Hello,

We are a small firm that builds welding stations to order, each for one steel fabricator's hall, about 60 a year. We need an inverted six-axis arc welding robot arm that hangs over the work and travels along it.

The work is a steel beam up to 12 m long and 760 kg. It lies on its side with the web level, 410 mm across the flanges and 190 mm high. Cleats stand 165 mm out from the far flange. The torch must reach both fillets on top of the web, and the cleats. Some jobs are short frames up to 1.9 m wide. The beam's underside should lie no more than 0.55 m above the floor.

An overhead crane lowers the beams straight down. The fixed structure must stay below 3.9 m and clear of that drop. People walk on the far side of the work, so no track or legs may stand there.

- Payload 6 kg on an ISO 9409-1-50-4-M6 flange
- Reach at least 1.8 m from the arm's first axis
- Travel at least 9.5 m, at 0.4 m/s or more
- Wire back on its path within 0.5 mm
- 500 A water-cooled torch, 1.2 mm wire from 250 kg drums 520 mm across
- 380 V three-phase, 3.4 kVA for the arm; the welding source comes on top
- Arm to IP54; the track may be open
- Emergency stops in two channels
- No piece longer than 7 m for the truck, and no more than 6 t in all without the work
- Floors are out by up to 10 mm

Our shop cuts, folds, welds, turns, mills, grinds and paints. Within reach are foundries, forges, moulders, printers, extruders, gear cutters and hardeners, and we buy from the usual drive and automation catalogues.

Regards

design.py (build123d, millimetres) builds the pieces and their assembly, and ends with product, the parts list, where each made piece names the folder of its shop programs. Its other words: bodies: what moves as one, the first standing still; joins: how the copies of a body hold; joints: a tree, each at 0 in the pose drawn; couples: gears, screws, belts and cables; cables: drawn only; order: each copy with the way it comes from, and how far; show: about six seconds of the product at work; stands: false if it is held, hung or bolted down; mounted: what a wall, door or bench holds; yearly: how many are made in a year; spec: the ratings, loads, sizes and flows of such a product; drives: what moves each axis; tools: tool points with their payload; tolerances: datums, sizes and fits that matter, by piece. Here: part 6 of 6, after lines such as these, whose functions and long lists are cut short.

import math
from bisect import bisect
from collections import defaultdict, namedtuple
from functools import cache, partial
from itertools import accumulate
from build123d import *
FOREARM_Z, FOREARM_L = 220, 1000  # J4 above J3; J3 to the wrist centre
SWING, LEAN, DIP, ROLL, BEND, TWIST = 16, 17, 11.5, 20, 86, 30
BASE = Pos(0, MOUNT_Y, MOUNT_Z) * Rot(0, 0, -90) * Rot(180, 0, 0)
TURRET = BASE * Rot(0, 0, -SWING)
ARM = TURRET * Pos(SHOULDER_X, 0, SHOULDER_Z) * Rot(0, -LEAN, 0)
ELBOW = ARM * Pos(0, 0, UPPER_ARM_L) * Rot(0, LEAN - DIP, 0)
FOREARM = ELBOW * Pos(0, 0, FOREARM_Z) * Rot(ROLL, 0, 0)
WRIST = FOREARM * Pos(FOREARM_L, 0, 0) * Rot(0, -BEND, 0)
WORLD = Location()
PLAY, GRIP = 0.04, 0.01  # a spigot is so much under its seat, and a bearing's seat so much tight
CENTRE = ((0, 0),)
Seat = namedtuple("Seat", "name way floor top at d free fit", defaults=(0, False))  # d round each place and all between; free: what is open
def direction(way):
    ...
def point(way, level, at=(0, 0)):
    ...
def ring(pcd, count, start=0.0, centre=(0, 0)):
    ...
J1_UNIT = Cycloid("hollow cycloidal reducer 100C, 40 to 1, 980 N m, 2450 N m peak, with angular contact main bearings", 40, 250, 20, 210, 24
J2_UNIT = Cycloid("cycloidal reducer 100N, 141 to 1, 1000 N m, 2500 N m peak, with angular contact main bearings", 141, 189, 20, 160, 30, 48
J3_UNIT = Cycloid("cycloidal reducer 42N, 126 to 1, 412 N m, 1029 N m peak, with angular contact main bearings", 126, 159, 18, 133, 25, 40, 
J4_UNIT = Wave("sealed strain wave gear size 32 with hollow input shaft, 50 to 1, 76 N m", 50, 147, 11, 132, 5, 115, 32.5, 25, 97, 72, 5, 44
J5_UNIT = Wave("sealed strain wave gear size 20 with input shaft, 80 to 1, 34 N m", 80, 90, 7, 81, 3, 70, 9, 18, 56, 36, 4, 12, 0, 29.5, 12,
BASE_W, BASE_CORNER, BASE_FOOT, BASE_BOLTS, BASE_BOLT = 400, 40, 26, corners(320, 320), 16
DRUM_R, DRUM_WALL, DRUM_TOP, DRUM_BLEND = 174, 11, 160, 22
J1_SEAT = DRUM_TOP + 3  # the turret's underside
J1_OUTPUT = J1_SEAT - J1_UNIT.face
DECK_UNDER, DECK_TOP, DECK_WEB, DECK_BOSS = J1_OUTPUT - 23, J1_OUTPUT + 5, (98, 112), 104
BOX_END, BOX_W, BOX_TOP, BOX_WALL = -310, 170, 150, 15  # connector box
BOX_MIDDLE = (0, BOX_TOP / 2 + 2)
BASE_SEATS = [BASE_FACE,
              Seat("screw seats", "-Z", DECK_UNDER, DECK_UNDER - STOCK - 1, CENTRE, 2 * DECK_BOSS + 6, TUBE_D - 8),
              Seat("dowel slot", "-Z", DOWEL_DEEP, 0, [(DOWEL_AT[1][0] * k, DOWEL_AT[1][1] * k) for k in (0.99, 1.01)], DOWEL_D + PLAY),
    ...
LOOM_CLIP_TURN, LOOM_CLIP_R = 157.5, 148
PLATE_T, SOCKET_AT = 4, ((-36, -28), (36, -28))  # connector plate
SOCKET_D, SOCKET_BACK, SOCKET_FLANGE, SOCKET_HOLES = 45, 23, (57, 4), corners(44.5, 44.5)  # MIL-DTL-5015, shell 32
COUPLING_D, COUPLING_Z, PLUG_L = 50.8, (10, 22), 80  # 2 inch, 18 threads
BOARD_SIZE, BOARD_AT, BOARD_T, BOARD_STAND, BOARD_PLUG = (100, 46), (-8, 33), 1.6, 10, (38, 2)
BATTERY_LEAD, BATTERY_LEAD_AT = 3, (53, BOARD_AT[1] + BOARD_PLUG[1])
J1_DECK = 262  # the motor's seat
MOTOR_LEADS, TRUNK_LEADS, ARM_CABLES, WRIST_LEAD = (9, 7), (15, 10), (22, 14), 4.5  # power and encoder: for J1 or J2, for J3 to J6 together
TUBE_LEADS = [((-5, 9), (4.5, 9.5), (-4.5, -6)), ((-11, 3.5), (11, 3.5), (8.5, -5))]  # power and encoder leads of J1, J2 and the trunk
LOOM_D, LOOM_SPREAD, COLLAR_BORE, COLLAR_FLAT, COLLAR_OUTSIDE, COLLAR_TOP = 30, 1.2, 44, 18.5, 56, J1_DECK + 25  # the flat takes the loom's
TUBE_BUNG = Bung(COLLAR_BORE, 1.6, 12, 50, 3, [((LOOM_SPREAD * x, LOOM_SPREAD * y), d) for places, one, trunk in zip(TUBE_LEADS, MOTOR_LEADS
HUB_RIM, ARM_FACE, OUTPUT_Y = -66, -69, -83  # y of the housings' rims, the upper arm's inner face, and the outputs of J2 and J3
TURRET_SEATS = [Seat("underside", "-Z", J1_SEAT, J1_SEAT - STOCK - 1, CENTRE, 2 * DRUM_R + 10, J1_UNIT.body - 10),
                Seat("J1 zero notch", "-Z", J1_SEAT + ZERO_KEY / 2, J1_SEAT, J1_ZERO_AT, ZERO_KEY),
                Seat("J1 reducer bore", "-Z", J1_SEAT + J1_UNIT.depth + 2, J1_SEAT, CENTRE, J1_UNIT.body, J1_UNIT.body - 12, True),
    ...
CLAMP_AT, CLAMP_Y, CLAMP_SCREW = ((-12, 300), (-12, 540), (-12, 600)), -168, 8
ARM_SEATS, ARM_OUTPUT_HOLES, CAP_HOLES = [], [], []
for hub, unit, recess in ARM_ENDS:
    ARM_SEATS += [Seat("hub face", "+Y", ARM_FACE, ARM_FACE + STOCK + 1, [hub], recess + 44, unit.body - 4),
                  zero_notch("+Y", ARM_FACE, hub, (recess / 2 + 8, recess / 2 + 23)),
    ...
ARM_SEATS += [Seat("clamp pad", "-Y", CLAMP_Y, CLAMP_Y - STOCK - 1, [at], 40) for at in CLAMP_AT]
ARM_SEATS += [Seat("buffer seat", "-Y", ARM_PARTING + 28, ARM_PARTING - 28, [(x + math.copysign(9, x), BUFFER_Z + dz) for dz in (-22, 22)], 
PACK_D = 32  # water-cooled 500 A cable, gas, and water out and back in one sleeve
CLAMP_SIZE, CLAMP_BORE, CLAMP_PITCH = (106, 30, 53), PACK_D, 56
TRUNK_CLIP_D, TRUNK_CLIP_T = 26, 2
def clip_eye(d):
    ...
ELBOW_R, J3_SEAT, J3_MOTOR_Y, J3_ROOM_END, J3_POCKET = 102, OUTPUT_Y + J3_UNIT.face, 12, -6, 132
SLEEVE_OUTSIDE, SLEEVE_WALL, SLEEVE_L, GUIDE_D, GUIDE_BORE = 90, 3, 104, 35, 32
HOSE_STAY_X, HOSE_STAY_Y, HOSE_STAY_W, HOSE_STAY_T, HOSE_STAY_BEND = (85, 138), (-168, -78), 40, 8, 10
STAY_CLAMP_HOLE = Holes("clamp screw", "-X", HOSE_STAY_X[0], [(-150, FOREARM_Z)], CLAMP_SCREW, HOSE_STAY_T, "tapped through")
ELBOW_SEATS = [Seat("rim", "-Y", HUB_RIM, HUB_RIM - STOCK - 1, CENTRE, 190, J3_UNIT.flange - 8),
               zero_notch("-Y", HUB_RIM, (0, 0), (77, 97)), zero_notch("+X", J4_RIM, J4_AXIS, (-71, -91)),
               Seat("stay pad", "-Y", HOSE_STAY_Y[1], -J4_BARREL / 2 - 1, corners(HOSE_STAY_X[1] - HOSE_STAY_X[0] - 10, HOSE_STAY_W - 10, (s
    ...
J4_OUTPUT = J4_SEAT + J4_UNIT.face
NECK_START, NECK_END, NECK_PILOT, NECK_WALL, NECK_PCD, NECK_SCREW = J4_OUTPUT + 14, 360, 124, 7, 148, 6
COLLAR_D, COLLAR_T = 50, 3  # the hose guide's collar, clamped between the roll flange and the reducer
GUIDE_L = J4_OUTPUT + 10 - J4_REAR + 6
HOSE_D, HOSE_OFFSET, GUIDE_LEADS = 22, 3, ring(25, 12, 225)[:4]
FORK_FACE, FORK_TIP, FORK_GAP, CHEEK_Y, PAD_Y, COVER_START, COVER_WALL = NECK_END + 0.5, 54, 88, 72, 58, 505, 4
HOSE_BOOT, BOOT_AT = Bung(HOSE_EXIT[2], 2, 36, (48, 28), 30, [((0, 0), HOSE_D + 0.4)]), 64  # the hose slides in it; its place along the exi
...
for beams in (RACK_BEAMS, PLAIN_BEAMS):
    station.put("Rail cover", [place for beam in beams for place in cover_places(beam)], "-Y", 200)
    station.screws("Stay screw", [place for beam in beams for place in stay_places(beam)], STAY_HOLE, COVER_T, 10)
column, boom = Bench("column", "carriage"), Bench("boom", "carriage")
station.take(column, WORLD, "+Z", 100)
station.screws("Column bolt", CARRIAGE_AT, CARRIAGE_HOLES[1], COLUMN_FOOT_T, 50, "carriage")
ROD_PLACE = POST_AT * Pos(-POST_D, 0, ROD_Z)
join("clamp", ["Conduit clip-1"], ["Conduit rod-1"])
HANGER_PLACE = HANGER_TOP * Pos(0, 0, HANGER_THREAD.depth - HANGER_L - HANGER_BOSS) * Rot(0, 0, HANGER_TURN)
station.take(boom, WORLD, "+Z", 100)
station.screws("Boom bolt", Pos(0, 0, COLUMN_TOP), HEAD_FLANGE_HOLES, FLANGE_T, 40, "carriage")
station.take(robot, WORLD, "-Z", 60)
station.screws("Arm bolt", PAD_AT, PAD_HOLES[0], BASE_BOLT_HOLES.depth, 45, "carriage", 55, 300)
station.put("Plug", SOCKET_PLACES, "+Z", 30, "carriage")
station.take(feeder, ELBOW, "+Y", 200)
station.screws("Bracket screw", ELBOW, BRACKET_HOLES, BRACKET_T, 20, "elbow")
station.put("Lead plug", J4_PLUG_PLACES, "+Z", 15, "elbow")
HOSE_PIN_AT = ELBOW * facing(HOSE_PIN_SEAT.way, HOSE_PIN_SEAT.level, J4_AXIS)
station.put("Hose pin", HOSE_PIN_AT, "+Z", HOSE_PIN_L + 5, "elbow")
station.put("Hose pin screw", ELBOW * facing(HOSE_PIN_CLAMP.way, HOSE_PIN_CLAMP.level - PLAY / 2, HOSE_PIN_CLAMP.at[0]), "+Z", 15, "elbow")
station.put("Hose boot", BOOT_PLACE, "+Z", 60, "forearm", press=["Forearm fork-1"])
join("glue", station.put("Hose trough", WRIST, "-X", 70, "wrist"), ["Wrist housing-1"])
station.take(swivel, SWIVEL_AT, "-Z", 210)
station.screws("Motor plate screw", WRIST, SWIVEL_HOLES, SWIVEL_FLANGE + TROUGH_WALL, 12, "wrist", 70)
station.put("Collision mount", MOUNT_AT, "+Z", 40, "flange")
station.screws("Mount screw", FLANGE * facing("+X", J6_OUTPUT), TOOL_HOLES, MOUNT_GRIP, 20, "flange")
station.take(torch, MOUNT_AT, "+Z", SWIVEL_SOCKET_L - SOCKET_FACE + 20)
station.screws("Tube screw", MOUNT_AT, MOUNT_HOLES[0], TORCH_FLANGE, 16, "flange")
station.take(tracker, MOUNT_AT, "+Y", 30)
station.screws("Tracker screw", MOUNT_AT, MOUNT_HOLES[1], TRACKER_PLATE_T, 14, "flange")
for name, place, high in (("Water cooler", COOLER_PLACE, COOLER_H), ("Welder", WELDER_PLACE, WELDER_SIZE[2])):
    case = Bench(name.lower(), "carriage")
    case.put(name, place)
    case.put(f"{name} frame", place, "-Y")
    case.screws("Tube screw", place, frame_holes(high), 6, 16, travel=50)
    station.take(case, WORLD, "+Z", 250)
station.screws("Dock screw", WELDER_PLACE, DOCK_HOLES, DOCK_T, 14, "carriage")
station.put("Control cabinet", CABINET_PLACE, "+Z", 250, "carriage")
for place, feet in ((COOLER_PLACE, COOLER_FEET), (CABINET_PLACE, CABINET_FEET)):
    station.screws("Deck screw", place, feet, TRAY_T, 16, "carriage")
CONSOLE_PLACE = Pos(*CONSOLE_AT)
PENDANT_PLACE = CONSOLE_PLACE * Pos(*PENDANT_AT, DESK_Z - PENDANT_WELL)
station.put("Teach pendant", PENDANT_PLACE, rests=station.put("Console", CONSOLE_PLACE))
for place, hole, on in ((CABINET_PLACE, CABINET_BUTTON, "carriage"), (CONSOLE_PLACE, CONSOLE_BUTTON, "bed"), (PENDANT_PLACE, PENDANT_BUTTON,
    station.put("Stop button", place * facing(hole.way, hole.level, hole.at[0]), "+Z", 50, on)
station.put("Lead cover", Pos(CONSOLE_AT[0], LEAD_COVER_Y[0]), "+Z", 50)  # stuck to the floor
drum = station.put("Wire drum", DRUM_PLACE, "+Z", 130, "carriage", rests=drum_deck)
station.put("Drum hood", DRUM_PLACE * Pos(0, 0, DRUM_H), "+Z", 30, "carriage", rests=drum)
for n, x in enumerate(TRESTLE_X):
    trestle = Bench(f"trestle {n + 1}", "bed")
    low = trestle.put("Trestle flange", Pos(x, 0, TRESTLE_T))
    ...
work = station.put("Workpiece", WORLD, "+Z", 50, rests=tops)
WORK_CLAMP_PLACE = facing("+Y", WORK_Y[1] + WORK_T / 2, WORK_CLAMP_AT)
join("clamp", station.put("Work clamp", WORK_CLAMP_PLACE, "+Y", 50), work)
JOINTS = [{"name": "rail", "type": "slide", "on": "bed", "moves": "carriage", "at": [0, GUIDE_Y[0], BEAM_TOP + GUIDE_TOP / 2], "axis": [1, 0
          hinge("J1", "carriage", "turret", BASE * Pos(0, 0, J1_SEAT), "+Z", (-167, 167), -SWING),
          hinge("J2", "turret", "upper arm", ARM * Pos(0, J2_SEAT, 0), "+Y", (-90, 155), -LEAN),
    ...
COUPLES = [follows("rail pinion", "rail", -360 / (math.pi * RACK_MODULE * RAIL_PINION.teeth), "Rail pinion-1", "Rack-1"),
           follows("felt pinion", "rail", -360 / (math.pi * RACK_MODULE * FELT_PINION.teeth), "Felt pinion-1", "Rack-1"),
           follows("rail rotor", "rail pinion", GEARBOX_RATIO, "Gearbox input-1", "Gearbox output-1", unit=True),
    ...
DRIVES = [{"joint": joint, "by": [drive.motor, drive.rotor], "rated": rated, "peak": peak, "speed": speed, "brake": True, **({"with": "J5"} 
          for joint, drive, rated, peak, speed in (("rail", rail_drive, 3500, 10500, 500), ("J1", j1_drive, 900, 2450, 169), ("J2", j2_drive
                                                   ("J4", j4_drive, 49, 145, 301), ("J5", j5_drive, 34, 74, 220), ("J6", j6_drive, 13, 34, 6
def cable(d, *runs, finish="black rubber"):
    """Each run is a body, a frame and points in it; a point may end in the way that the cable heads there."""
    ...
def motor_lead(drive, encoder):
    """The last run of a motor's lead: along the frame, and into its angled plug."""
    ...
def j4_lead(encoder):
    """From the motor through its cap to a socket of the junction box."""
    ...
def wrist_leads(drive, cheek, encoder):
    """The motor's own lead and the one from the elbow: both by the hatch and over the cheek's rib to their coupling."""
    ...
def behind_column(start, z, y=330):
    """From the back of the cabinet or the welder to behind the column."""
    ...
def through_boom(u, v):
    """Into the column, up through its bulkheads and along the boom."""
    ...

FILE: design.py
def through_j1(encoder, k):
    """From a socket to the clip, loose round the base, and through the centre tube to the turret's grommet."""
    side, (u, v), (reach, rise) = (-1, 1)[encoder], TUBE_LEADS[encoder][k], clip_eye(LOOM_D)
    r, z = LOOM_CLIP_R + reach, DECK_WEB[0] - rise
    coil = [(*ring(2 * r, 1, LOOM_CLIP_TURN - 45 * n)[0], z - drop, LOOM_CLIP_TURN - 45 * n - 90, dip) for n, (drop, dip) in enumerate((*[(0, 0)] * 4, (2, 3), (12, 8)))]
    way = [(-195, -12, 64, 0, 0), *coil, (-54, -122, 54, 175, 10), (-114, -57, 36, 90, 9), (-57, 0, 28, 0, 0)]  # the loom's middle, its heading and its dip
    return (("carriage", BASE, (BOX_END + SOCKET_BACK - PLATE_T, side * SOCKET_AT[1][0] + v, BOX_MIDDLE[1] - SOCKET_AT[0][1] - u, "+X")),
            *(("carriage", BASE * Pos(*at) * Rot(0, 0, heading) * Rot(0, dip, 0), (0, v, -u, "+X")) for *at, heading, dip in way),
            ("carriage", BASE, (u, v, DECK_UNDER - 10, "+Z")),
            ("turret", TURRET, (u, v, J1_DECK - 20, "+Z"), *((LOOM_SPREAD * u, LOOM_SPREAD * v, COLLAR_TOP + high, "+Z") for high in (-TUBE_BUNG.deep, TUBE_BUNG.high))))


def clamped(x, first=0):
    return "upper arm", ARM, *((CLAMP_AT[0][0] + x, CLAMP_Y - CLAMP_SIZE[2] / 2, z + dz, "+Z") for _, z in CLAMP_AT[first:] for dz in (-20, 20))


def over_stay(z, x=0.0, way="+Y"):
    """Through the clamp on the elbow's stay."""
    ends = [STAY_CLAMP_HOLE.at[0][0] + direction(way).Y * dy for dy in (-16, 16)]
    return "elbow", ELBOW, *((HOSE_STAY_X[0] - CLAMP_SIZE[2] / 2 + x, y, FOREARM_Z + z, way) for y in ends)


def through_j4(k):
    """From the junction box in a slack loop, which winds round the torch hose as J4 turns; then through the hose guide and the neck."""
    y, z = GUIDE_LEADS[k]
    return (("elbow", ELBOW, (JUNCTION_X[1], 6 * k - 14, 116, "+X"), (-70, 6 * k - 14, 118, "+X"), (4, 6 * k - 14, 138), (-12, y, 180, "+Z"), (20, y, FOREARM_Z + z - 3)),
            ("forearm", FOREARM, (J4_OUTPUT - GUIDE_L, y, z, "+X"), (NECK_END + 25, y, z, "+X")))


def pendant_coil():
    """Quarter turns, from the foot of the outermost turn to that of the one by the console."""
    radius, pitch, count = COIL_D / 2, PENDANT_LEAD + 1, 4 * COIL_TURNS
    middle, inner = HOOK_Z + (HOOK_D + PENDANT_LEAD) / 2 - radius, 90 - CONSOLE_W / 2
    return [(inner - pitch * (count - k) / 4, *ring(COIL_D, 1, 90 * k - 90, (0, middle))[0], ("+Y", "+Z", "-Y", "-Z")[k % 4]) for k in range(count + 1)]


def oil_line(fitting, outlet, side, *way):
    """From an outlet in a side of the distributor over the carriage plate."""
    z, start = CARRIAGE_TOP + FITTING_MOUTH[2], (DISTRIBUTOR_AT[0] + outlet, DISTRIBUTOR_AT[1] + direction(side).Y * DISTRIBUTOR_SIZE[1] / 2, side)
    return cable(OIL_LINE, ("carriage", WORLD, *((x, y, z, heading) for x, y, heading in (start, *way))), ("carriage", fitting, (*FITTING_MOUTH, "-X")), finish="white plastic")


CABINET_BACK, WELDER_BACK = CABINET_AT[1] + CABINET_SIZE[1] / 2, WELDER_AT[1] + WELDER_SIZE[1] / 2
CHAIN_PINS = [link.position for link in (*CHAIN_LINK_AT[:CHAIN_LINKS[0]:3], *CHAIN_LINK_AT[CHAIN_LINKS[0]:sum(CHAIN_LINKS[:2])])]
# Side by side in the drag chain: the cabinet's mains, the safety and data cable, the welder's mains, the work lead of 95 mm2, and the gas hose
CHAIN_CABLES = [((1380, CABINET_BACK, 640), 14, 36), ((1340, CABINET_BACK, 640), 11, 21.5), ((790, WELDER_BACK, 900), 24, 2), ((650, WELDER_BACK, 940), 19, -21.5), ((690, WELDER_BACK, 1000), 9, -38)]

# Supply: 380 V three-phase, earth and shielding gas reach the supply box from the hall's floor duct and switch fuse, which are not drawn. Through the drag chain the box's 16 A fuses feed
#   the cabinet's isolator, and its 50 A fuses the welder and its cooler. Rail bed and carriage each have an earth stud; arm and motors are earthed by a core of their power leads.
# Cabinet: a 540 V bus feeds seven servo channels (rail, J1, J2: 20 A peak; J3: 10 A; J4 to J6: 3 A); a 24 V 10 A supply feeds the seven brake relays, limit switch, seam tracker, collision
#   switch, gas valve, oiler, torch cleaner and console; 5 V feeds the encoders. While the supply is off the battery board's cell keeps the arm's encoders counting, and the battery box the rail's.
# Each motor has a power lead with its brake pair, and an encoder lead. The rail's come from the cabinet. The arm's run in two cables through column and boom to the base's plugs, and on through
#   the centre tube to J1, to J2 and, as a trunk of 25 cores of 0.75 mm2 along the upper arm, to the junction box, which serves J3 to J6, the feeder's 42 V motor, the valve and the torch's sensors.
# Welding: the hose pack (500 A, gas, water out and back) runs through column and boom to the feeder, its gas by way of the valve; the torch hose goes on through J4 to the swivel on J6,
#   whose turning half is screwed on the torch's flexible tail. The current comes back by the work clamp, the supply box and the drag chain. The cabinet starts arc and wire through the welder's control lead.
# The stop buttons on cabinet, console and pendant, the pendant's enabling switch, the limit switch and the gate switches at the console's terminals open the safety relay's two channels:
#   the contactors drop, the brakes close, and arc and wire feed stop. The console's cable reaches the relay by the supply box and the drag chain. Fence and screens are not drawn, and are still to be settled with the buyer.
# The leads of J4 to J6 end in keyed M12 plugs: J4's at the junction box, J5's and J6's under the forearm's covers.
# Each bundle of leads and hoses is drawn as one round cable, and the passages inside hoses and bought units are left out
CABLES = []
for k, (start, d, across) in enumerate(CHAIN_CABLES):
    y, fixed_end = CHAIN_Y + across, TIE_X[4] + 10
    CABLES.append(cable(d, behind_column(start, 640 + 28 * k, 470),
                        ("carriage", WORLD, (-170, 470, 640 + 28 * k), (-380 - across, 200, 600), (-400 - across, -140, 440), (CHAIN_X[1] + 10, y, CHAIN_PINS[0].Y, "-X"), *((pin.X, y, pin.Y) for pin in CHAIN_PINS),
                         (CHAIN_LINK_AT[-CHAIN_LINKS[2]].position.X, y, LOWER_RUN, "+X")),
                        ("bed", WORLD, (fixed_end, y, LOWER_RUN, "+X"), (fixed_end + SUPPLY_Y[0] - y, SUPPLY_Y[0], LOWER_RUN, "+Y"))))
CABLES.append(cable(9, ("carriage", WORLD, (620, WELDER_BACK, 900, "+Y"), (620, WELDER_BACK + 70, 800, "-Z"), (620, WELDER_BACK, 700, "-Y"))))  # cooler
for k, end in enumerate(((*SENSOR_AT, BEAM_TOP + DOG_SIZE[2] + 79, "-Z"), (OILER_AT[0], CHAIN_Y + 35, ARCH_TOP + 70, "-Y"), (CLEANER_AT[0], CLEANER_AT[1] + 55, ARCH_TOP + 50, "-Y"))):
    around = [(-200, 380, 620 + 10 * k), (-320, 60, 640), (end[0] + 140, -150, end[2] + 30)] if k else [(120, 372, 450)]
    CABLES.append(cable(6, behind_column((1300 - 30 * k, CABINET_BACK, 640), 600 + 10 * k, 370), ("carriage", WORLD, *around, end)))
CELL_BOX_ENDS = [(CELL_BOX_AT[0], CELL_BOX_AT[1] + side * CELL_BOX_SIZE[1] / 2, CARRIAGE_TOP + 12, "-Y") for side in (1, -1)]
CABLES += [cable(9, behind_column((1180, CABINET_BACK, 640), 640, 350), ("carriage", WORLD, (-180, 330, 640), (-290, 60, 520), (-330, -380, 430)), motor_lead(rail_drive, 0)),
           cable(7, behind_column((1150, CABINET_BACK, 640), 652, 350), ("carriage", WORLD, (-180, 330, 652), (-280, 60, 540), (-450, -30, 350), CELL_BOX_ENDS[0])),
           cable(7, ("carriage", WORLD, CELL_BOX_ENDS[1], (-470, -300, 330), (-370, -420, 430)), motor_lead(rail_drive, 1))]
for encoder, (d, trunk, whole) in enumerate(zip(MOTOR_LEADS, TRUNK_LEADS, ARM_CABLES)):
    side, plug, pair = (-1, 1)[encoder], spot(SOCKET_PLACES[encoder], 0, 0, PLUG_L), (5.3, -7.7)[encoder]
    eye = BOOM_EYE[0] + EYE_CABLES[encoder]
    CABLES += [
        cable(whole, behind_column((1100 - 40 * encoder, CABINET_BACK, 640), 560), through_boom(20 * side, 22),
              ("carriage", WORLD, (-30 + 15 * side, -1570, BOOM_EYE[1] + 60), (BOOM_IN[0] + 8, eye, BOOM_EYE[1], "-X"), (-WIDTH / 2 - 6, eye, BOOM_EYE[1], "-X"), (-280, eye + 30, 3110), (-170, eye + 150, plug[2] + 10),
               (plug[0], plug[1] + 40, plug[2], "-Y"), (*plug, "-Y")), finish="grey rubber"),
        cable(d, *through_j1(encoder, 0), motor_lead(j1_drive, encoder)),
        cable(d, *through_j1(encoder, 1), ("turret", TURRET, (48, 24 - 8 * side, 350 + 5 * side), (112, 70, 405 + 12 * side)), motor_lead(j2_drive, encoder)),
        # The trunk crosses the upper arm's plane behind the stop rib, where the arm never comes.
        cable(trunk, *through_j1(encoder, 2), ("turret", TURRET, (-24 - pair, -70, 345 + pair, "-Y")), ("turret", TRUNK_CLIP_AT, *((x, y + pair, z, "+X") for y, z in [clip_eye(TRUNK_CLIP_D)] for x in (-9, 9))),
              ("turret", TURRET, (180 - pair, -230, 440)), ("upper arm", ARM, (10 - pair, -245, 110)), clamped(CLAMP_PITCH / 2 - pair), ("upper arm", ARM, (20 - pair, -250, 830)),
              ("elbow", ELBOW, (55 - pair, pair - 265, 125)), over_stay(-CLAMP_PITCH / 2 - pair, -3), ("elbow", ELBOW, (-20, -48, 150 - pair), (-100, -48, 110 - pair, "-X"), (JUNCTION_X[1], -48, 110 - pair, "-X"))),
        cable(d - 2, ("elbow", ELBOW, (-190 + 8 * side, 30, JUNCTION_Z[0], "-Z"), (-175 + 8 * side, 48, 15), (-112, 82, -28 + 20 * encoder)), motor_lead(j3_drive, encoder)),
        j4_lead(encoder), *wrist_leads(j5_drive, 1, encoder), *wrist_leads(j6_drive, 0, encoder)]
for k, fitting in enumerate(FITTING_PLACES[:-1]):
    (x, y, _), front, order = fitting.position, k < len(BLOCK_X), k % len(BLOCK_X) - 1
    side, along, lane = "+-"[front] + "Y", "+-"[order < 0] + "X", y + (1 if front else -1) * (60 + 8 * (order > 0))
    out, ahead, outlet = direction(side).Y, direction(along).X, DISTRIBUTOR_AT[0] + 12 * order
    CABLES.append(oil_line(fitting, 12 * order, side, (outlet, lane - 40 * out, side), (outlet + 40 * ahead, lane, along), (x - 40 * ahead, lane, along)))
CABLES += [
    oil_line(FITTING_PLACES[-1], -30, "-Y"),
    cable(6, ("carriage", WORLD, (OILER_AT[0] + 38, OILER_AT[1], ARCH_TOP + 28, "+X"), (-540, -390, 520), (-420, -425, 380),
              (DISTRIBUTOR_AT[0] - DISTRIBUTOR_SIZE[0] / 2, DISTRIBUTOR_AT[1], CARRIAGE_TOP + 15, "+X")), finish="white plastic"),  # oiler to distributor
    cable(BATTERY_LEAD, ("carriage", BOARD_PLACE, (*BOARD_PLUG, 8, "+Z"), (BOARD_PLUG[0] + 11.5, BOARD_PLUG[1], 19.5, "+X")),  # battery board to the encoder socket
          ("carriage", CONNECTOR_AT, *((*BATTERY_LEAD_AT, z, "-Z") for z in (PLATE_T + 18, -6)), (50, 8, -38, "-Y"), (48, -14, PLATE_T - SOCKET_BACK, "+Z"))),
    cable(PACK_D, ("carriage", WORLD, (700, WELDER_BACK, 860, "+Y"), (560, 290, 810), (380, 340, 640)), through_boom(0, -16),  # hose pack
          ("carriage", WORLD, (0, CABLE_OUT[1] + 130, BOOM_LOW + 140, "-Y"), (*CABLE_OUT, BOOM_LOW + 30, "-Z"), (*CABLE_OUT, BOOM_LOW - 10, "-Z"), (90, -1490, 2920), (270, -1335, 2740)), ("turret", TURRET, (-690, -490, 660), (-450, -440, 822)),
          ("upper arm", ARM, (-170, -235, 400, "+X")), clamped(-CLAMP_PITCH / 2, 1),
          # 920 of the pack lie free in a loop beside J3, so that it bends on 3.5 diameters or more over the whole range
          ("elbow", ELBOW, (-50, -205, -95), (-110, -245, -30), (-160, -300, 15), (-185, -370, 70), (-165, -420, 145), (-110, -435, 215), (-40, -405, 265), (20, -340, 275), (55, -255, 260)),
          over_stay(CLAMP_PITCH / 2), ("elbow", ELBOW, (FEEDER_X[1] + CONNECTOR_L, *PACK_INLET, "-X"))),
    cable(CONDUIT_D, ("carriage", WORLD, (*DRUM_AT, DRUM_Z + TRAY_T + DRUM_H + HOOD_H + 25, "+Z"), (-880, 100, 2250), (-930, -200, 3000)),  # wire conduit
          ("carriage", ROD_PLACE, (CLIP_X, 0, CLIP_Z, "+Y")),
          ("carriage", WORLD, (-900, -500, 3000), (-770, -600, 2560), (-560, -780, 2440), (-350, -980, 2580), (-190, -1130, 2860), (-60, -1245, 2965)),
          ("carriage", HANGER_PLACE, (-10, 0, 0, "+X"), (10, 0, 0, "+X")), ("carriage", WORLD, (40, -1590, 2740)), ("turret", TURRET, (-410, -10, 767)),
          ("elbow", ELBOW, (-400, -30, 32), (-400, -30, 290), (-310, -30, 520), (-400, -20, 820), (-580, 20, 600), (-540, 10, 290), (FEEDER_X[0] - 18, *FEEDER_INLETS[0], "+X"))),
    cable(9, ("elbow", ELBOW, (FEEDER_X[0] - 18, *FEEDER_INLETS[2], "-X"), (-372, -40, 215), (-385, 20, 130),  # gas, from the end of the pack to the valve
              (VALVE_AT[0] - VALVE_SIZE[0] / 2 - VALVE_INLET, VALVE_Y, VALVE_AT[1], "+X"))),
    cable(9, ("elbow", ELBOW, (VALVE_AT[0], VALVE_Y, VALVE_AT[1] - VALVE_SIZE[2] / 2, "-Z"), (-380, 50, 15), (-480, 30, 100), (FEEDER_X[0] - 18, *FEEDER_INLETS[1], "+X"))),  # and on to the feeder
    cable(4, ("elbow", ELBOW, (-240, 40, JUNCTION_Z[0], "-Z"), (-246, 62, 52, "+Y"), (-250, VALVE_Y, VALVE_AT[1] - VALVE_SIZE[2] / 2, "+Z"))),  # valve
    cable(6, ("elbow", ELBOW, (JUNCTION_X[1], -24, 126, "+X"), (FEEDER_X[1], -24, 126, "+X"), (FEEDER_X[1] + 24, -24, 150, "+Z"), (FEEDER_X[1], -24, 174, "-X"))),  # feeder's motor
    cable(7, ("elbow", ELBOW, (JUNCTION_X[1], -34, 116, "+X"), (-90, -34, 116, "+X"), (5, -38, 155)), over_stay(-CLAMP_PITCH / 2, 10, "-Y"), ("elbow", ELBOW, (150, -225, 280), (295, -230, 470), (460, -300, 565)),  # seam tracker and collision switch
          ("flange", MOUNT_AT * Rot(0, 0, -TWIST), (-105, 414, 470), (-75, 300, 400), (-10, 220, 170)), ("flange", TRACKER_PLACE, (0, 60, -110), (0, 22, -50, "+Z"))),
    cable(4, ("flange", TRACKER_PLACE, (16, 8, -50, "-Z")), ("flange", MOUNT_AT, (80, 45, 60), (MOUNT_D / 2 - 5, 0, 12, "-X"))),
    cable(HOSE_D, ("elbow", HOSE_PIN_AT, (0, 0, FERRULE_L[1], "+Z")), ("forearm", FOREARM, (J4_OUTPUT - GUIDE_L, 0, HOSE_OFFSET, "+X"), (NECK_END + 25, 0, HOSE_OFFSET, "+X"), (480, 0, 26, "+X")),
          ("forearm", BOOT_PLACE, (0, 0, -HOSE_BOOT.deep, "+Z"), (0, 0, HOSE_BOOT.high, "+Z")), ("forearm", FOREARM, (875, 0, -165, "+X")), ("wrist", WRIST, (SWIVEL_SEAT - SWIVEL_FLANGE - FERRULE_L[0], 0, 0, "+X"))),
    cable(8, ("carriage", WORLD, (1020, CABINET_BACK, 1000, "+Y"), (910, 250, 1080), (800, WELDER_BACK, 1150, "-Y"))),  # the welder's control lead
    *(cable(10, ("carriage", WORLD, (x, WELDER_BACK, 720, "+Y"), (x, WELDER_BACK + 55, 775, "+Z"), (x, WELDER_BACK, 830, "-Y"))) for x in (735, 755)),  # water, flow and return
    cable(7, ("carriage", WORLD, (1030, CABINET_BACK, 580, "+Y"), (880, 335, 570), (600, 345, 420)), ("carriage", CARRIAGE_EARTH, (LUG_L + 90, 0, 25), (LUG_L, 0, STUD_FOOT + 4.5, "-X")), finish="green rubber"),  # earth
    cable(7, ("bed", WORLD, (SUPPLY_X[1], RAIL_MIDDLE, 60, "+X")), ("bed", BED_EARTH, (LUG_L + 40, 0, STUD_FOOT + 4.5, "-X"), (LUG_L, 0, STUD_FOOT + 4.5, "-X")), finish="green rubber"),
    cable(9, ("bed", WORLD, (SUPPLY_X[1] - 120, SUPPLY_Y[0], 6, "-Y"), (SUPPLY_X[1] - 120, -850, 6, "-Y"), (WORK_CLAMP_AT[0], -1600, 6, "-Y"), (WORK_CLAMP_AT[0], -2650, 6, "-Y")),  # work lead, a flat braid of 120 mm2
          ("bed", WORK_CLAMP_PLACE, (0, 250, 10, "-Y"), (0, WORK_CLAMP_BACK, 10, "-Y"))),
    cable(11, ("bed", WORLD, (SUPPLY_X[1] - 40, SUPPLY_Y[0], 6, "-Y"), *((CONSOLE_AT[0], y, 6, "-Y") for y in LEAD_COVER_Y)), ("bed", CONSOLE_PLACE, (0, CONSOLE_Y[1], 60, "-Y"))),  # console
    cable(PENDANT_LEAD, ("bed", PENDANT_PLACE, (0, -PENDANT_SIZE[1] / 2, 32, "-Y"), (-30, -190, -60)), ("bed", CONSOLE_PLACE, (-360, -330, 420), *pendant_coil(), (100 - CONSOLE_W / 2, 150, 180, "+X")))]
SHOW = [{"move": {"rail": 650, "J1": 16, "J2": 1.4, "J3": 3.1, "J4": -20, "J5": 8.2, "J6": 270 - TWIST}, "seconds": 1.5},
        {"move": {"J2": 5.7, "J3": -18.9, "J5": 25.8}, "seconds": 0.5},
        {"move": {"rail": 100}, "seconds": 1.2, "steady": True},
        {"move": {"J2": 1.4, "J3": 3.1, "J5": 8.2}, "seconds": 0.4},
        {"move": {"J2": 14.3, "J3": -8.1, "J5": -3.8, "J6": -270 - TWIST}, "seconds": 1.2},
        {"move": {"J2": 33.4, "J3": -47.8, "J5": 16.7}, "seconds": 0.5},
        {"move": {"rail": 650}, "seconds": 1.2, "steady": True},
        {"move": {"J2": 14.3, "J3": -8.1, "J5": -3.8}, "seconds": 0.4}]

def copies(name):
    piece = MAKERS[name]()
    return [place * piece for place in PLACES[name]]


if __name__ == "__main__":
    assembly = Compound(children=[
        *copies("Base"),  # Base
        *copies("Turret"),  # Turret
        *copies("Upper arm"),  # Upper arm
        *copies("Elbow"),  # Elbow
        *copies("Forearm neck"),  # Forearm neck
        *copies("Forearm fork"),  # Forearm fork
        *copies("Left cover"),  # Left cover
        *copies("Right cover"),  # Right cover
        *copies("Roll flange"),  # Roll flange
        *copies("Motor sleeve"),  # Motor sleeve
        *copies("Motor cap"),  # Motor cap
        *copies("Wrist housing"),  # Wrist housing
        *copies("Tracker plate"),  # Tracker plate
        *copies("Connector plate"),  # Connector plate
        *copies("Shoulder cap"),  # Shoulder cap
        *copies("Elbow cap"),  # Elbow cap
        *copies("J5 motor plate"),  # J5 motor plate
        *copies("J6 motor plate"),  # J6 motor plate
        *copies("Feeder bracket"),  # Feeder bracket
        *copies("Conduit rod"),  # Conduit rod
        *copies("Rod post"),  # Rod post
        *copies("Drive plate"),  # Drive plate
        *copies("Centre tube"),  # Centre tube
        *copies("Hose guide"),  # Hose guide
        *copies("Trunnion"),  # Trunnion
        *copies("Tool flange"),  # Tool flange
        *copies("Centre gear"),  # Centre gear
        *copies("J1 pinion"),  # J1 pinion
        *copies("J4 gear"),  # J4 gear
        *copies("J4 pinion"),  # J4 pinion
        *copies("Rail pinion"),  # Rail pinion
        *copies("Battery board"),  # Battery board
        *copies("Column side"),  # Column side
        *copies("Head side"),  # Head side
        *copies("Column back"),  # Column back
        *copies("Head back"),  # Head back
        *copies("Column front"),  # Column front
        *copies("Head front"),  # Head front
        *copies("Column bulkhead"),  # Column bulkhead
        *copies("Column foot"),  # Column foot
        *copies("Head flange"),  # Head flange
        *copies("Boom flange"),  # Boom flange
        *copies("Gusset"),  # Gusset
        *copies("Boom side"),  # Boom side
        *copies("Boom tip side"),  # Boom tip side
        *copies("Boom top"),  # Boom top
        *copies("Boom bottom"),  # Boom bottom
        *copies("Boom tip chord"),  # Boom tip chord
        *copies("Boom end"),  # Boom end
        *copies("Boom bulkhead"),  # Boom bulkhead
        *copies("Arm pad"),  # Arm pad
        *copies("Carriage plate"),  # Carriage plate
        *copies("Carriage rib"),  # Carriage rib
        *copies("Deck beam"),  # Deck beam
        *copies("Drum beam"),  # Drum beam
        *copies("Equipment deck"),  # Equipment deck
        *copies("Drum deck"),  # Drum deck
        *copies("Chain arch"),  # Chain arch
        *copies("Chain anchor"),  # Chain anchor
        *copies("Cleaner shelf"),  # Cleaner shelf
        *copies("Rack beam"),  # Rack beam
        *copies("Plain beam"),  # Plain beam
        *copies("Rail tie"),  # Rail tie
        *copies("Rail foot"),  # Rail foot
        *copies("End plate"),  # End plate
        *copies("Limit dog"),  # Limit dog
        *copies("Rail cover"),  # Rail cover
        *copies("Trestle web"),  # Trestle web
        *copies("Trestle flange"),  # Trestle flange
        *copies("Trestle front"),  # Trestle front
        *copies("Trestle back"),  # Trestle back
        *copies("Trestle foot"),  # Trestle foot
        *copies("Striker"),  # Striker
        *copies("Pinion guard"),  # Pinion guard
        *copies("Cover stay"),  # Cover stay
        *copies("Hose trough"),  # Hose trough
        *copies("Guide seat"),  # Guide seat
        *copies("Rack seat"),  # Rack seat
        *copies("Seat shoulder"),  # Seat shoulder
        *copies("Splice plate"),  # Splice plate
        *copies("Chain trough"),  # Chain trough
        *copies("Hose stay"),  # Hose stay
        *copies("Beam cap"),  # Beam cap
        *copies("Lifting lug"),  # Lifting lug
        *copies("Stop pin"),  # Stop pin
        *copies("Tube liner"),  # Tube liner
        *copies("Battery cover"),  # Battery cover
        *copies("Motor 130"),  # Motor 130
        *copies("Brake 130"),  # Brake 130
        *copies("Encoder 130"),  # Encoder 130
        *copies("Rotor 130"),  # Rotor 130
        *copies("Motor 80"),  # Motor 80
        *copies("Brake 80"),  # Brake 80
        *copies("Encoder 80"),  # Encoder 80
        *copies("Rotor 80"),  # Rotor 80
        *copies("Motor 60"),  # Motor 60
        *copies("Brake 60"),  # Brake 60
        *copies("Encoder 60"),  # Encoder 60
        *copies("Rotor 60"),  # Rotor 60
        *copies("Motor 40"),  # Motor 40
        *copies("Brake 40"),  # Brake 40
        *copies("Encoder 40"),  # Encoder 40
        *copies("Rotor 40"),  # Rotor 40
        *copies("J1 reducer case"),  # J1 reducer case
        *copies("J1 reducer output"),  # J1 reducer output
        *copies("J2 reducer case"),  # J2 reducer case
        *copies("J2 reducer output"),  # J2 reducer output
        *copies("J3 reducer case"),  # J3 reducer case
        *copies("J3 reducer output"),  # J3 reducer output
        *copies("J1 reducer input"),  # J1 reducer input
        *copies("J2 reducer input"),  # J2 reducer input
        *copies("J3 reducer input"),  # J3 reducer input
        *copies("J4 reducer case"),  # J4 reducer case
        *copies("J4 reducer output"),  # J4 reducer output
        *copies("J4 wave generator"),  # J4 wave generator
        *copies("J5 reducer case"),  # J5 reducer case
        *copies("J5 reducer output"),  # J5 reducer output
        *copies("J5 wave generator"),  # J5 wave generator
        *copies("J6 reducer case"),  # J6 reducer case
        *copies("J6 reducer output"),  # J6 reducer output
        *copies("J6 wave generator"),  # J6 wave generator
        *copies("J5 belt"),  # J5 belt
        *copies("J5 motor pulley"),  # J5 motor pulley
        *copies("J5 wrist pulley"),  # J5 wrist pulley
        *copies("J6 belt"),  # J6 belt
        *copies("J6 motor pulley"),  # J6 motor pulley
        *copies("J6 wrist pulley"),  # J6 wrist pulley
        *copies("O-ring 110"),  # O-ring 110
        *copies("O-ring 70"),  # O-ring 70
        *copies("O-ring 210"),  # O-ring 210
        *copies("O-ring 160"),  # O-ring 160
        *copies("O-ring 133"),  # O-ring 133
        *copies("O-ring 115"),  # O-ring 115
        *copies("O-ring 64"),  # O-ring 64
        *copies("O-ring 50"),  # O-ring 50
        *copies("J1 output seal"),  # J1 output seal
        *copies("J2 output seal"),  # J2 output seal
        *copies("J3 output seal"),  # J3 output seal
        *copies("Tube seal"),  # Tube seal
        *copies("Guide seal"),  # Guide seal
        *copies("Stem seal"),  # Stem seal
        *copies("Swivel seal"),  # Swivel seal
        *copies("Tube grommet"),  # Tube grommet
        *copies("Guide grommet"),  # Guide grommet
        *copies("Hose boot"),  # Hose boot
        *copies("Lead grommet"),  # Lead grommet
        *copies("Battery lead grommet"),  # Battery lead grommet
        *copies("Grease way seal"),  # Grease way seal
        *copies("Cover tape"),  # Cover tape
        *copies("Outlet plug"),  # Outlet plug
        *copies("Hose pin screw"),  # Hose pin screw
        *copies("Neck dowel"),  # Neck dowel
        *copies("Hanger rod"),  # Hanger rod
        *copies("Hanger nut"),  # Hanger nut
        *copies("Hanger clip"),  # Hanger clip
        *copies("Lead plug"),  # Lead plug
        *copies("Lead socket"),  # Lead socket
        *copies("Lead clip"),  # Lead clip
        *copies("Loom clip"),  # Loom clip
        *copies("Torch tail"),  # Torch tail
        *copies("Tail nipple"),  # Tail nipple
        *copies("Hose pin"),  # Hose pin
        *copies("End washer M5"),  # End washer M5
        *copies("End washer M8"),  # End washer M8
        *copies("End washer M16"),  # End washer M16
        *copies("Support bearing inner"),  # Support bearing inner
        *copies("Support bearing outer"),  # Support bearing outer
        *copies("Pinion bearing inner"),  # Pinion bearing inner
        *copies("Pinion bearing outer"),  # Pinion bearing outer
        *copies("Bearing spacer"),  # Bearing spacer
        *copies("Pulley spacer"),  # Pulley spacer
        *copies("Bevel pinion"),  # Bevel pinion
        *copies("Bevel wheel"),  # Bevel wheel
        *copies("Pinion key"),  # Pinion key
        *copies("Set screw, thread lock"),  # Set screw, thread lock
        *copies("Grease plug"),  # Grease plug
        *copies("Levelling screw"),  # Levelling screw
        *copies("Tie rod"),  # Tie rod
        *copies("Tie nut, thread lock"),  # Tie nut, thread lock
        *copies("Dowel"),  # Dowel
        *copies("Tube plug"),  # Tube plug
        *copies("Grease nipple"),  # Grease nipple
        *copies("J1 buffer"),  # J1 buffer
        *copies("Arm buffer"),  # Arm buffer
        *copies("Rail buffer"),  # Rail buffer
        *copies("Socket"),  # Socket
        *copies("Plug"),  # Plug
        *copies("Standoff"),  # Standoff
        *copies("Hose clamp"),  # Hose clamp
        *copies("Trunk clip"),  # Trunk clip
        *copies("Collision mount"),  # Collision mount
        *copies("Torch"),  # Torch
        *copies("Nozzle"),  # Nozzle
        *copies("Hose swivel"),  # Hose swivel
        *copies("Swivel socket"),  # Swivel socket
        *copies("Seam tracker"),  # Seam tracker
        *copies("Wire feeder"),  # Wire feeder
        *copies("Feeder drive"),  # Feeder drive
        *copies("Junction box"),  # Junction box
        *copies("Gas valve"),  # Gas valve
        *copies("Guide rail"),  # Guide rail
        *copies("Guide block"),  # Guide block
        *copies("Guide bedding"),  # Guide bedding
        *copies("Rack bedding"),  # Rack bedding
        *copies("Block bedding"),  # Block bedding
        *copies("Rack"),  # Rack
        *copies("Gearbox case"),  # Gearbox case
        *copies("Gearbox output"),  # Gearbox output
        *copies("Gearbox input"),  # Gearbox input
        *copies("Limit switch"),  # Limit switch
        *copies("Switch nut"),  # Switch nut
        *copies("Earth stud"),  # Earth stud
        *copies("Earth lug"),  # Earth lug
        *copies("Earth lock washer"),  # Earth lock washer
        *copies("Earth nut"),  # Earth nut
        *copies("Work clamp"),  # Work clamp
        *copies("Column grommet"),  # Column grommet
        *copies("Boom grommet"),  # Boom grommet
        *copies("Hose grip"),  # Hose grip
        *copies("Conduit clip"),  # Conduit clip
        *copies("Drag chain"),  # Drag chain
        *copies("Drag chain lower run"),  # Drag chain lower run
        *copies("Glide bar"),  # Glide bar
        *copies("Supply box"),  # Supply box
        *copies("Torch cleaner"),  # Torch cleaner
        *copies("Oiler"),  # Oiler
        *copies("Oil distributor"),  # Oil distributor
        *copies("Oil fitting"),  # Oil fitting
        *copies("Felt pinion"),  # Felt pinion
        *copies("Felt pinion axle"),  # Felt pinion axle
        *copies("Rail battery box"),  # Rail battery box
        *copies("Water cooler"),  # Water cooler
        *copies("Water cooler frame"),  # Water cooler frame
        *copies("Welder"),  # Welder
        *copies("Welder frame"),  # Welder frame
        *copies("Control cabinet"),  # Control cabinet
        *copies("Console"),  # Console
        *copies("Teach pendant"),  # Teach pendant
        *copies("Stop button"),  # Stop button
        *copies("Lead cover"),  # Lead cover
        *copies("Wire drum"),  # Wire drum
        *copies("Drum hood"),  # Drum hood
        *copies("Workpiece"),  # Workpiece
        *copies("Centre gear screw, thread lock"),  # Centre gear screw, thread lock
        *copies("J1 pinion screw, thread lock"),  # J1 pinion screw, thread lock
        *copies("J2 input screw, thread lock"),  # J2 input screw, thread lock
        *copies("Socket screw"),  # Socket screw
        *copies("Small screw, thread lock"),  # Small screw, thread lock
        *copies("J1 case screw"),  # J1 case screw
        *copies("J1 output screw"),  # J1 output screw
        *copies("Tube screw"),  # Tube screw
        *copies("Motor screw M8"),  # Motor screw M8
        *copies("Plate screw, thread lock"),  # Plate screw, thread lock
        *copies("J2 case screw"),  # J2 case screw
        *copies("Clip screw, thread lock"),  # Clip screw, thread lock
        *copies("J2 output screw"),  # J2 output screw
        *copies("J3 input screw, thread lock"),  # J3 input screw, thread lock
        *copies("J4 gear screw, thread lock"),  # J4 gear screw, thread lock
        *copies("J4 pinion screw, thread lock"),  # J4 pinion screw, thread lock
        *copies("J3 case screw"),  # J3 case screw
        *copies("Motor screw M5"),  # Motor screw M5
        *copies("J4 case screw"),  # J4 case screw
        *copies("Motor screw M4"),  # Motor screw M4
        *copies("J4 output screw"),  # J4 output screw
        *copies("Hose stay screw"),  # Hose stay screw
        *copies("Clamp screw"),  # Clamp screw
        *copies("J5 motor screw"),  # J5 motor screw
        *copies("J6 motor screw"),  # J6 motor screw
        *copies("Bevel screw, thread lock"),  # Bevel screw, thread lock
        *copies("Neck screw"),  # Neck screw
        *copies("Wrist case screw"),  # Wrist case screw
        *copies("J5 output screw"),  # J5 output screw
        *copies("Trunnion screw"),  # Trunnion screw
        *copies("Motor plate screw"),  # Motor plate screw
        *copies("Cover screw"),  # Cover screw
        *copies("Flange screw"),  # Flange screw
        *copies("J3 output screw"),  # J3 output screw
        *copies("Cap screw, thread lock"),  # Cap screw, thread lock
        *copies("Feeder screw"),  # Feeder screw
        *copies("Junction screw"),  # Junction screw
        *copies("Tracker screw"),  # Tracker screw
        *copies("Glide bar screw, thread lock"),  # Glide bar screw, thread lock
        *copies("Splice screw"),  # Splice screw
        *copies("Guide screw"),  # Guide screw
        *copies("Rack screw"),  # Rack screw
        *copies("Cleaner screw"),  # Cleaner screw
        *copies("Oiler screw"),  # Oiler screw
        *copies("Distributor screw"),  # Distributor screw
        *copies("Battery box screw"),  # Battery box screw
        *copies("Block screw"),  # Block screw
        *copies("Chain screw"),  # Chain screw
        *copies("Gearbox screw"),  # Gearbox screw
        *copies("Rail pinion screw, thread lock"),  # Rail pinion screw, thread lock
        *copies("Drive bolt"),  # Drive bolt
        *copies("Stay screw, thread lock"),  # Stay screw, thread lock
        *copies("Column bolt"),  # Column bolt
        *copies("Boom bolt"),  # Boom bolt
        *copies("Arm bolt"),  # Arm bolt
        *copies("Bracket screw, thread lock"),  # Bracket screw, thread lock
        *copies("Mount screw"),  # Mount screw
        *copies("Dock screw"),  # Dock screw
        *copies("Battery cover screw"),  # Battery cover screw
        *copies("Liner screw"),  # Liner screw
        *copies("Lead clip screw"),  # Lead clip screw
        *copies("End bolt"),  # End bolt
        *copies("Deck screw, thread lock"),  # Deck screw, thread lock
    ])

def held_close(seats, *datums, zone=0.08):
    """Every seat that locates a reducer, motor, seal or bearing, to its datum faces."""
    fits = [{"at": list(point(seat.way, (seat.floor + seat.top) / 2, seat.at[0])), "d": seat.d, "size": "H8" if seat.d > 100 else "H7", "position": zone, "ra": 1.6} for seat in seats if seat.fit]
    return {"general": "ISO 2768-mK", "datums": [list(datum) for datum in datums], "features": fits}


TOLERANCES = {"Base": held_close(BASE_SEATS, (BASE_W / 2 - 10, 0, 0), (J1_UNIT.output / 2, 0, J1_OUTPUT + 2)),
              "Turret": held_close(TURRET_SEATS, (DRUM_R - 10, 0, J1_SEAT), (J1_UNIT.body / 2, 0, J1_SEAT + 12)),
              "Upper arm": held_close(ARM_SEATS, (J2_UNIT.output / 2 - 4, OUTPUT_Y, 0), (J2_UNIT.output / 2, OUTPUT_Y + 2, 0), zone=0.15),
              "Elbow": held_close(ELBOW_SEATS, (J3_UNIT.pcd / 2, J3_SEAT, 0), (J3_UNIT.body / 2, J3_SEAT + 12, 0)),
              "Forearm fork": held_close(FORK_SEATS, (FOREARM_L + J5_UNIT.pcd / 2, -PAD_Y, 0), (FOREARM_L + J5_UNIT.body / 2, 6 - PAD_Y, 0)),
              "Roll flange": held_close([Seat("hose guide", "+Z", COLLAR_T, 10, CENTRE, GUIDE_D - PLAY, 0, True)], (J4_UNIT.output / 2 - 4, 0, 0), (J4_UNIT.output / 2, 0, -1.5)),
              "Wrist housing": held_close(WRIST_SEATS, (J5_UNIT.output / 2 - 3, J5_OUTPUT, 0), (-J5_UNIT.output / 2, J5_OUTPUT - 1, 0))}

product = {
    "name": "Inverted six-axis arc welding robot arm on a travelling cantilever",
    "yearly": 60,
    "pieces": PIECES,
    "bodies": dict(BODIES),
    "joins": JOINS,
    "joints": JOINTS,
    "couples": COUPLES,
    "drives": DRIVES,
    "tools": [{"on": "Tool flange-1", "at": spot(MOUNT_AT, 0, 0, 0), "payload_kg": 6}],
    "cables": CABLES,
    "tolerances": TOLERANCES,
    "order": GROUPS + station.steps,
    "show": SHOW,
    "stands": False,
    "mounted": [copy for copy in BODIES["bed"] if copy.startswith(("Rail foot", "Trestle foot", "Supply box", "Console", "Lead cover"))],  # the floor anchors are not drawn
    "spec": {"grams": 5200000, "volts": 380, "watts": 3400, "ip": 54},  # grams is a first estimate, and the pieces add up to 5.6 t; watts and ip are the arm's alone: the welder takes 24 kVA more, and the rail is open
}
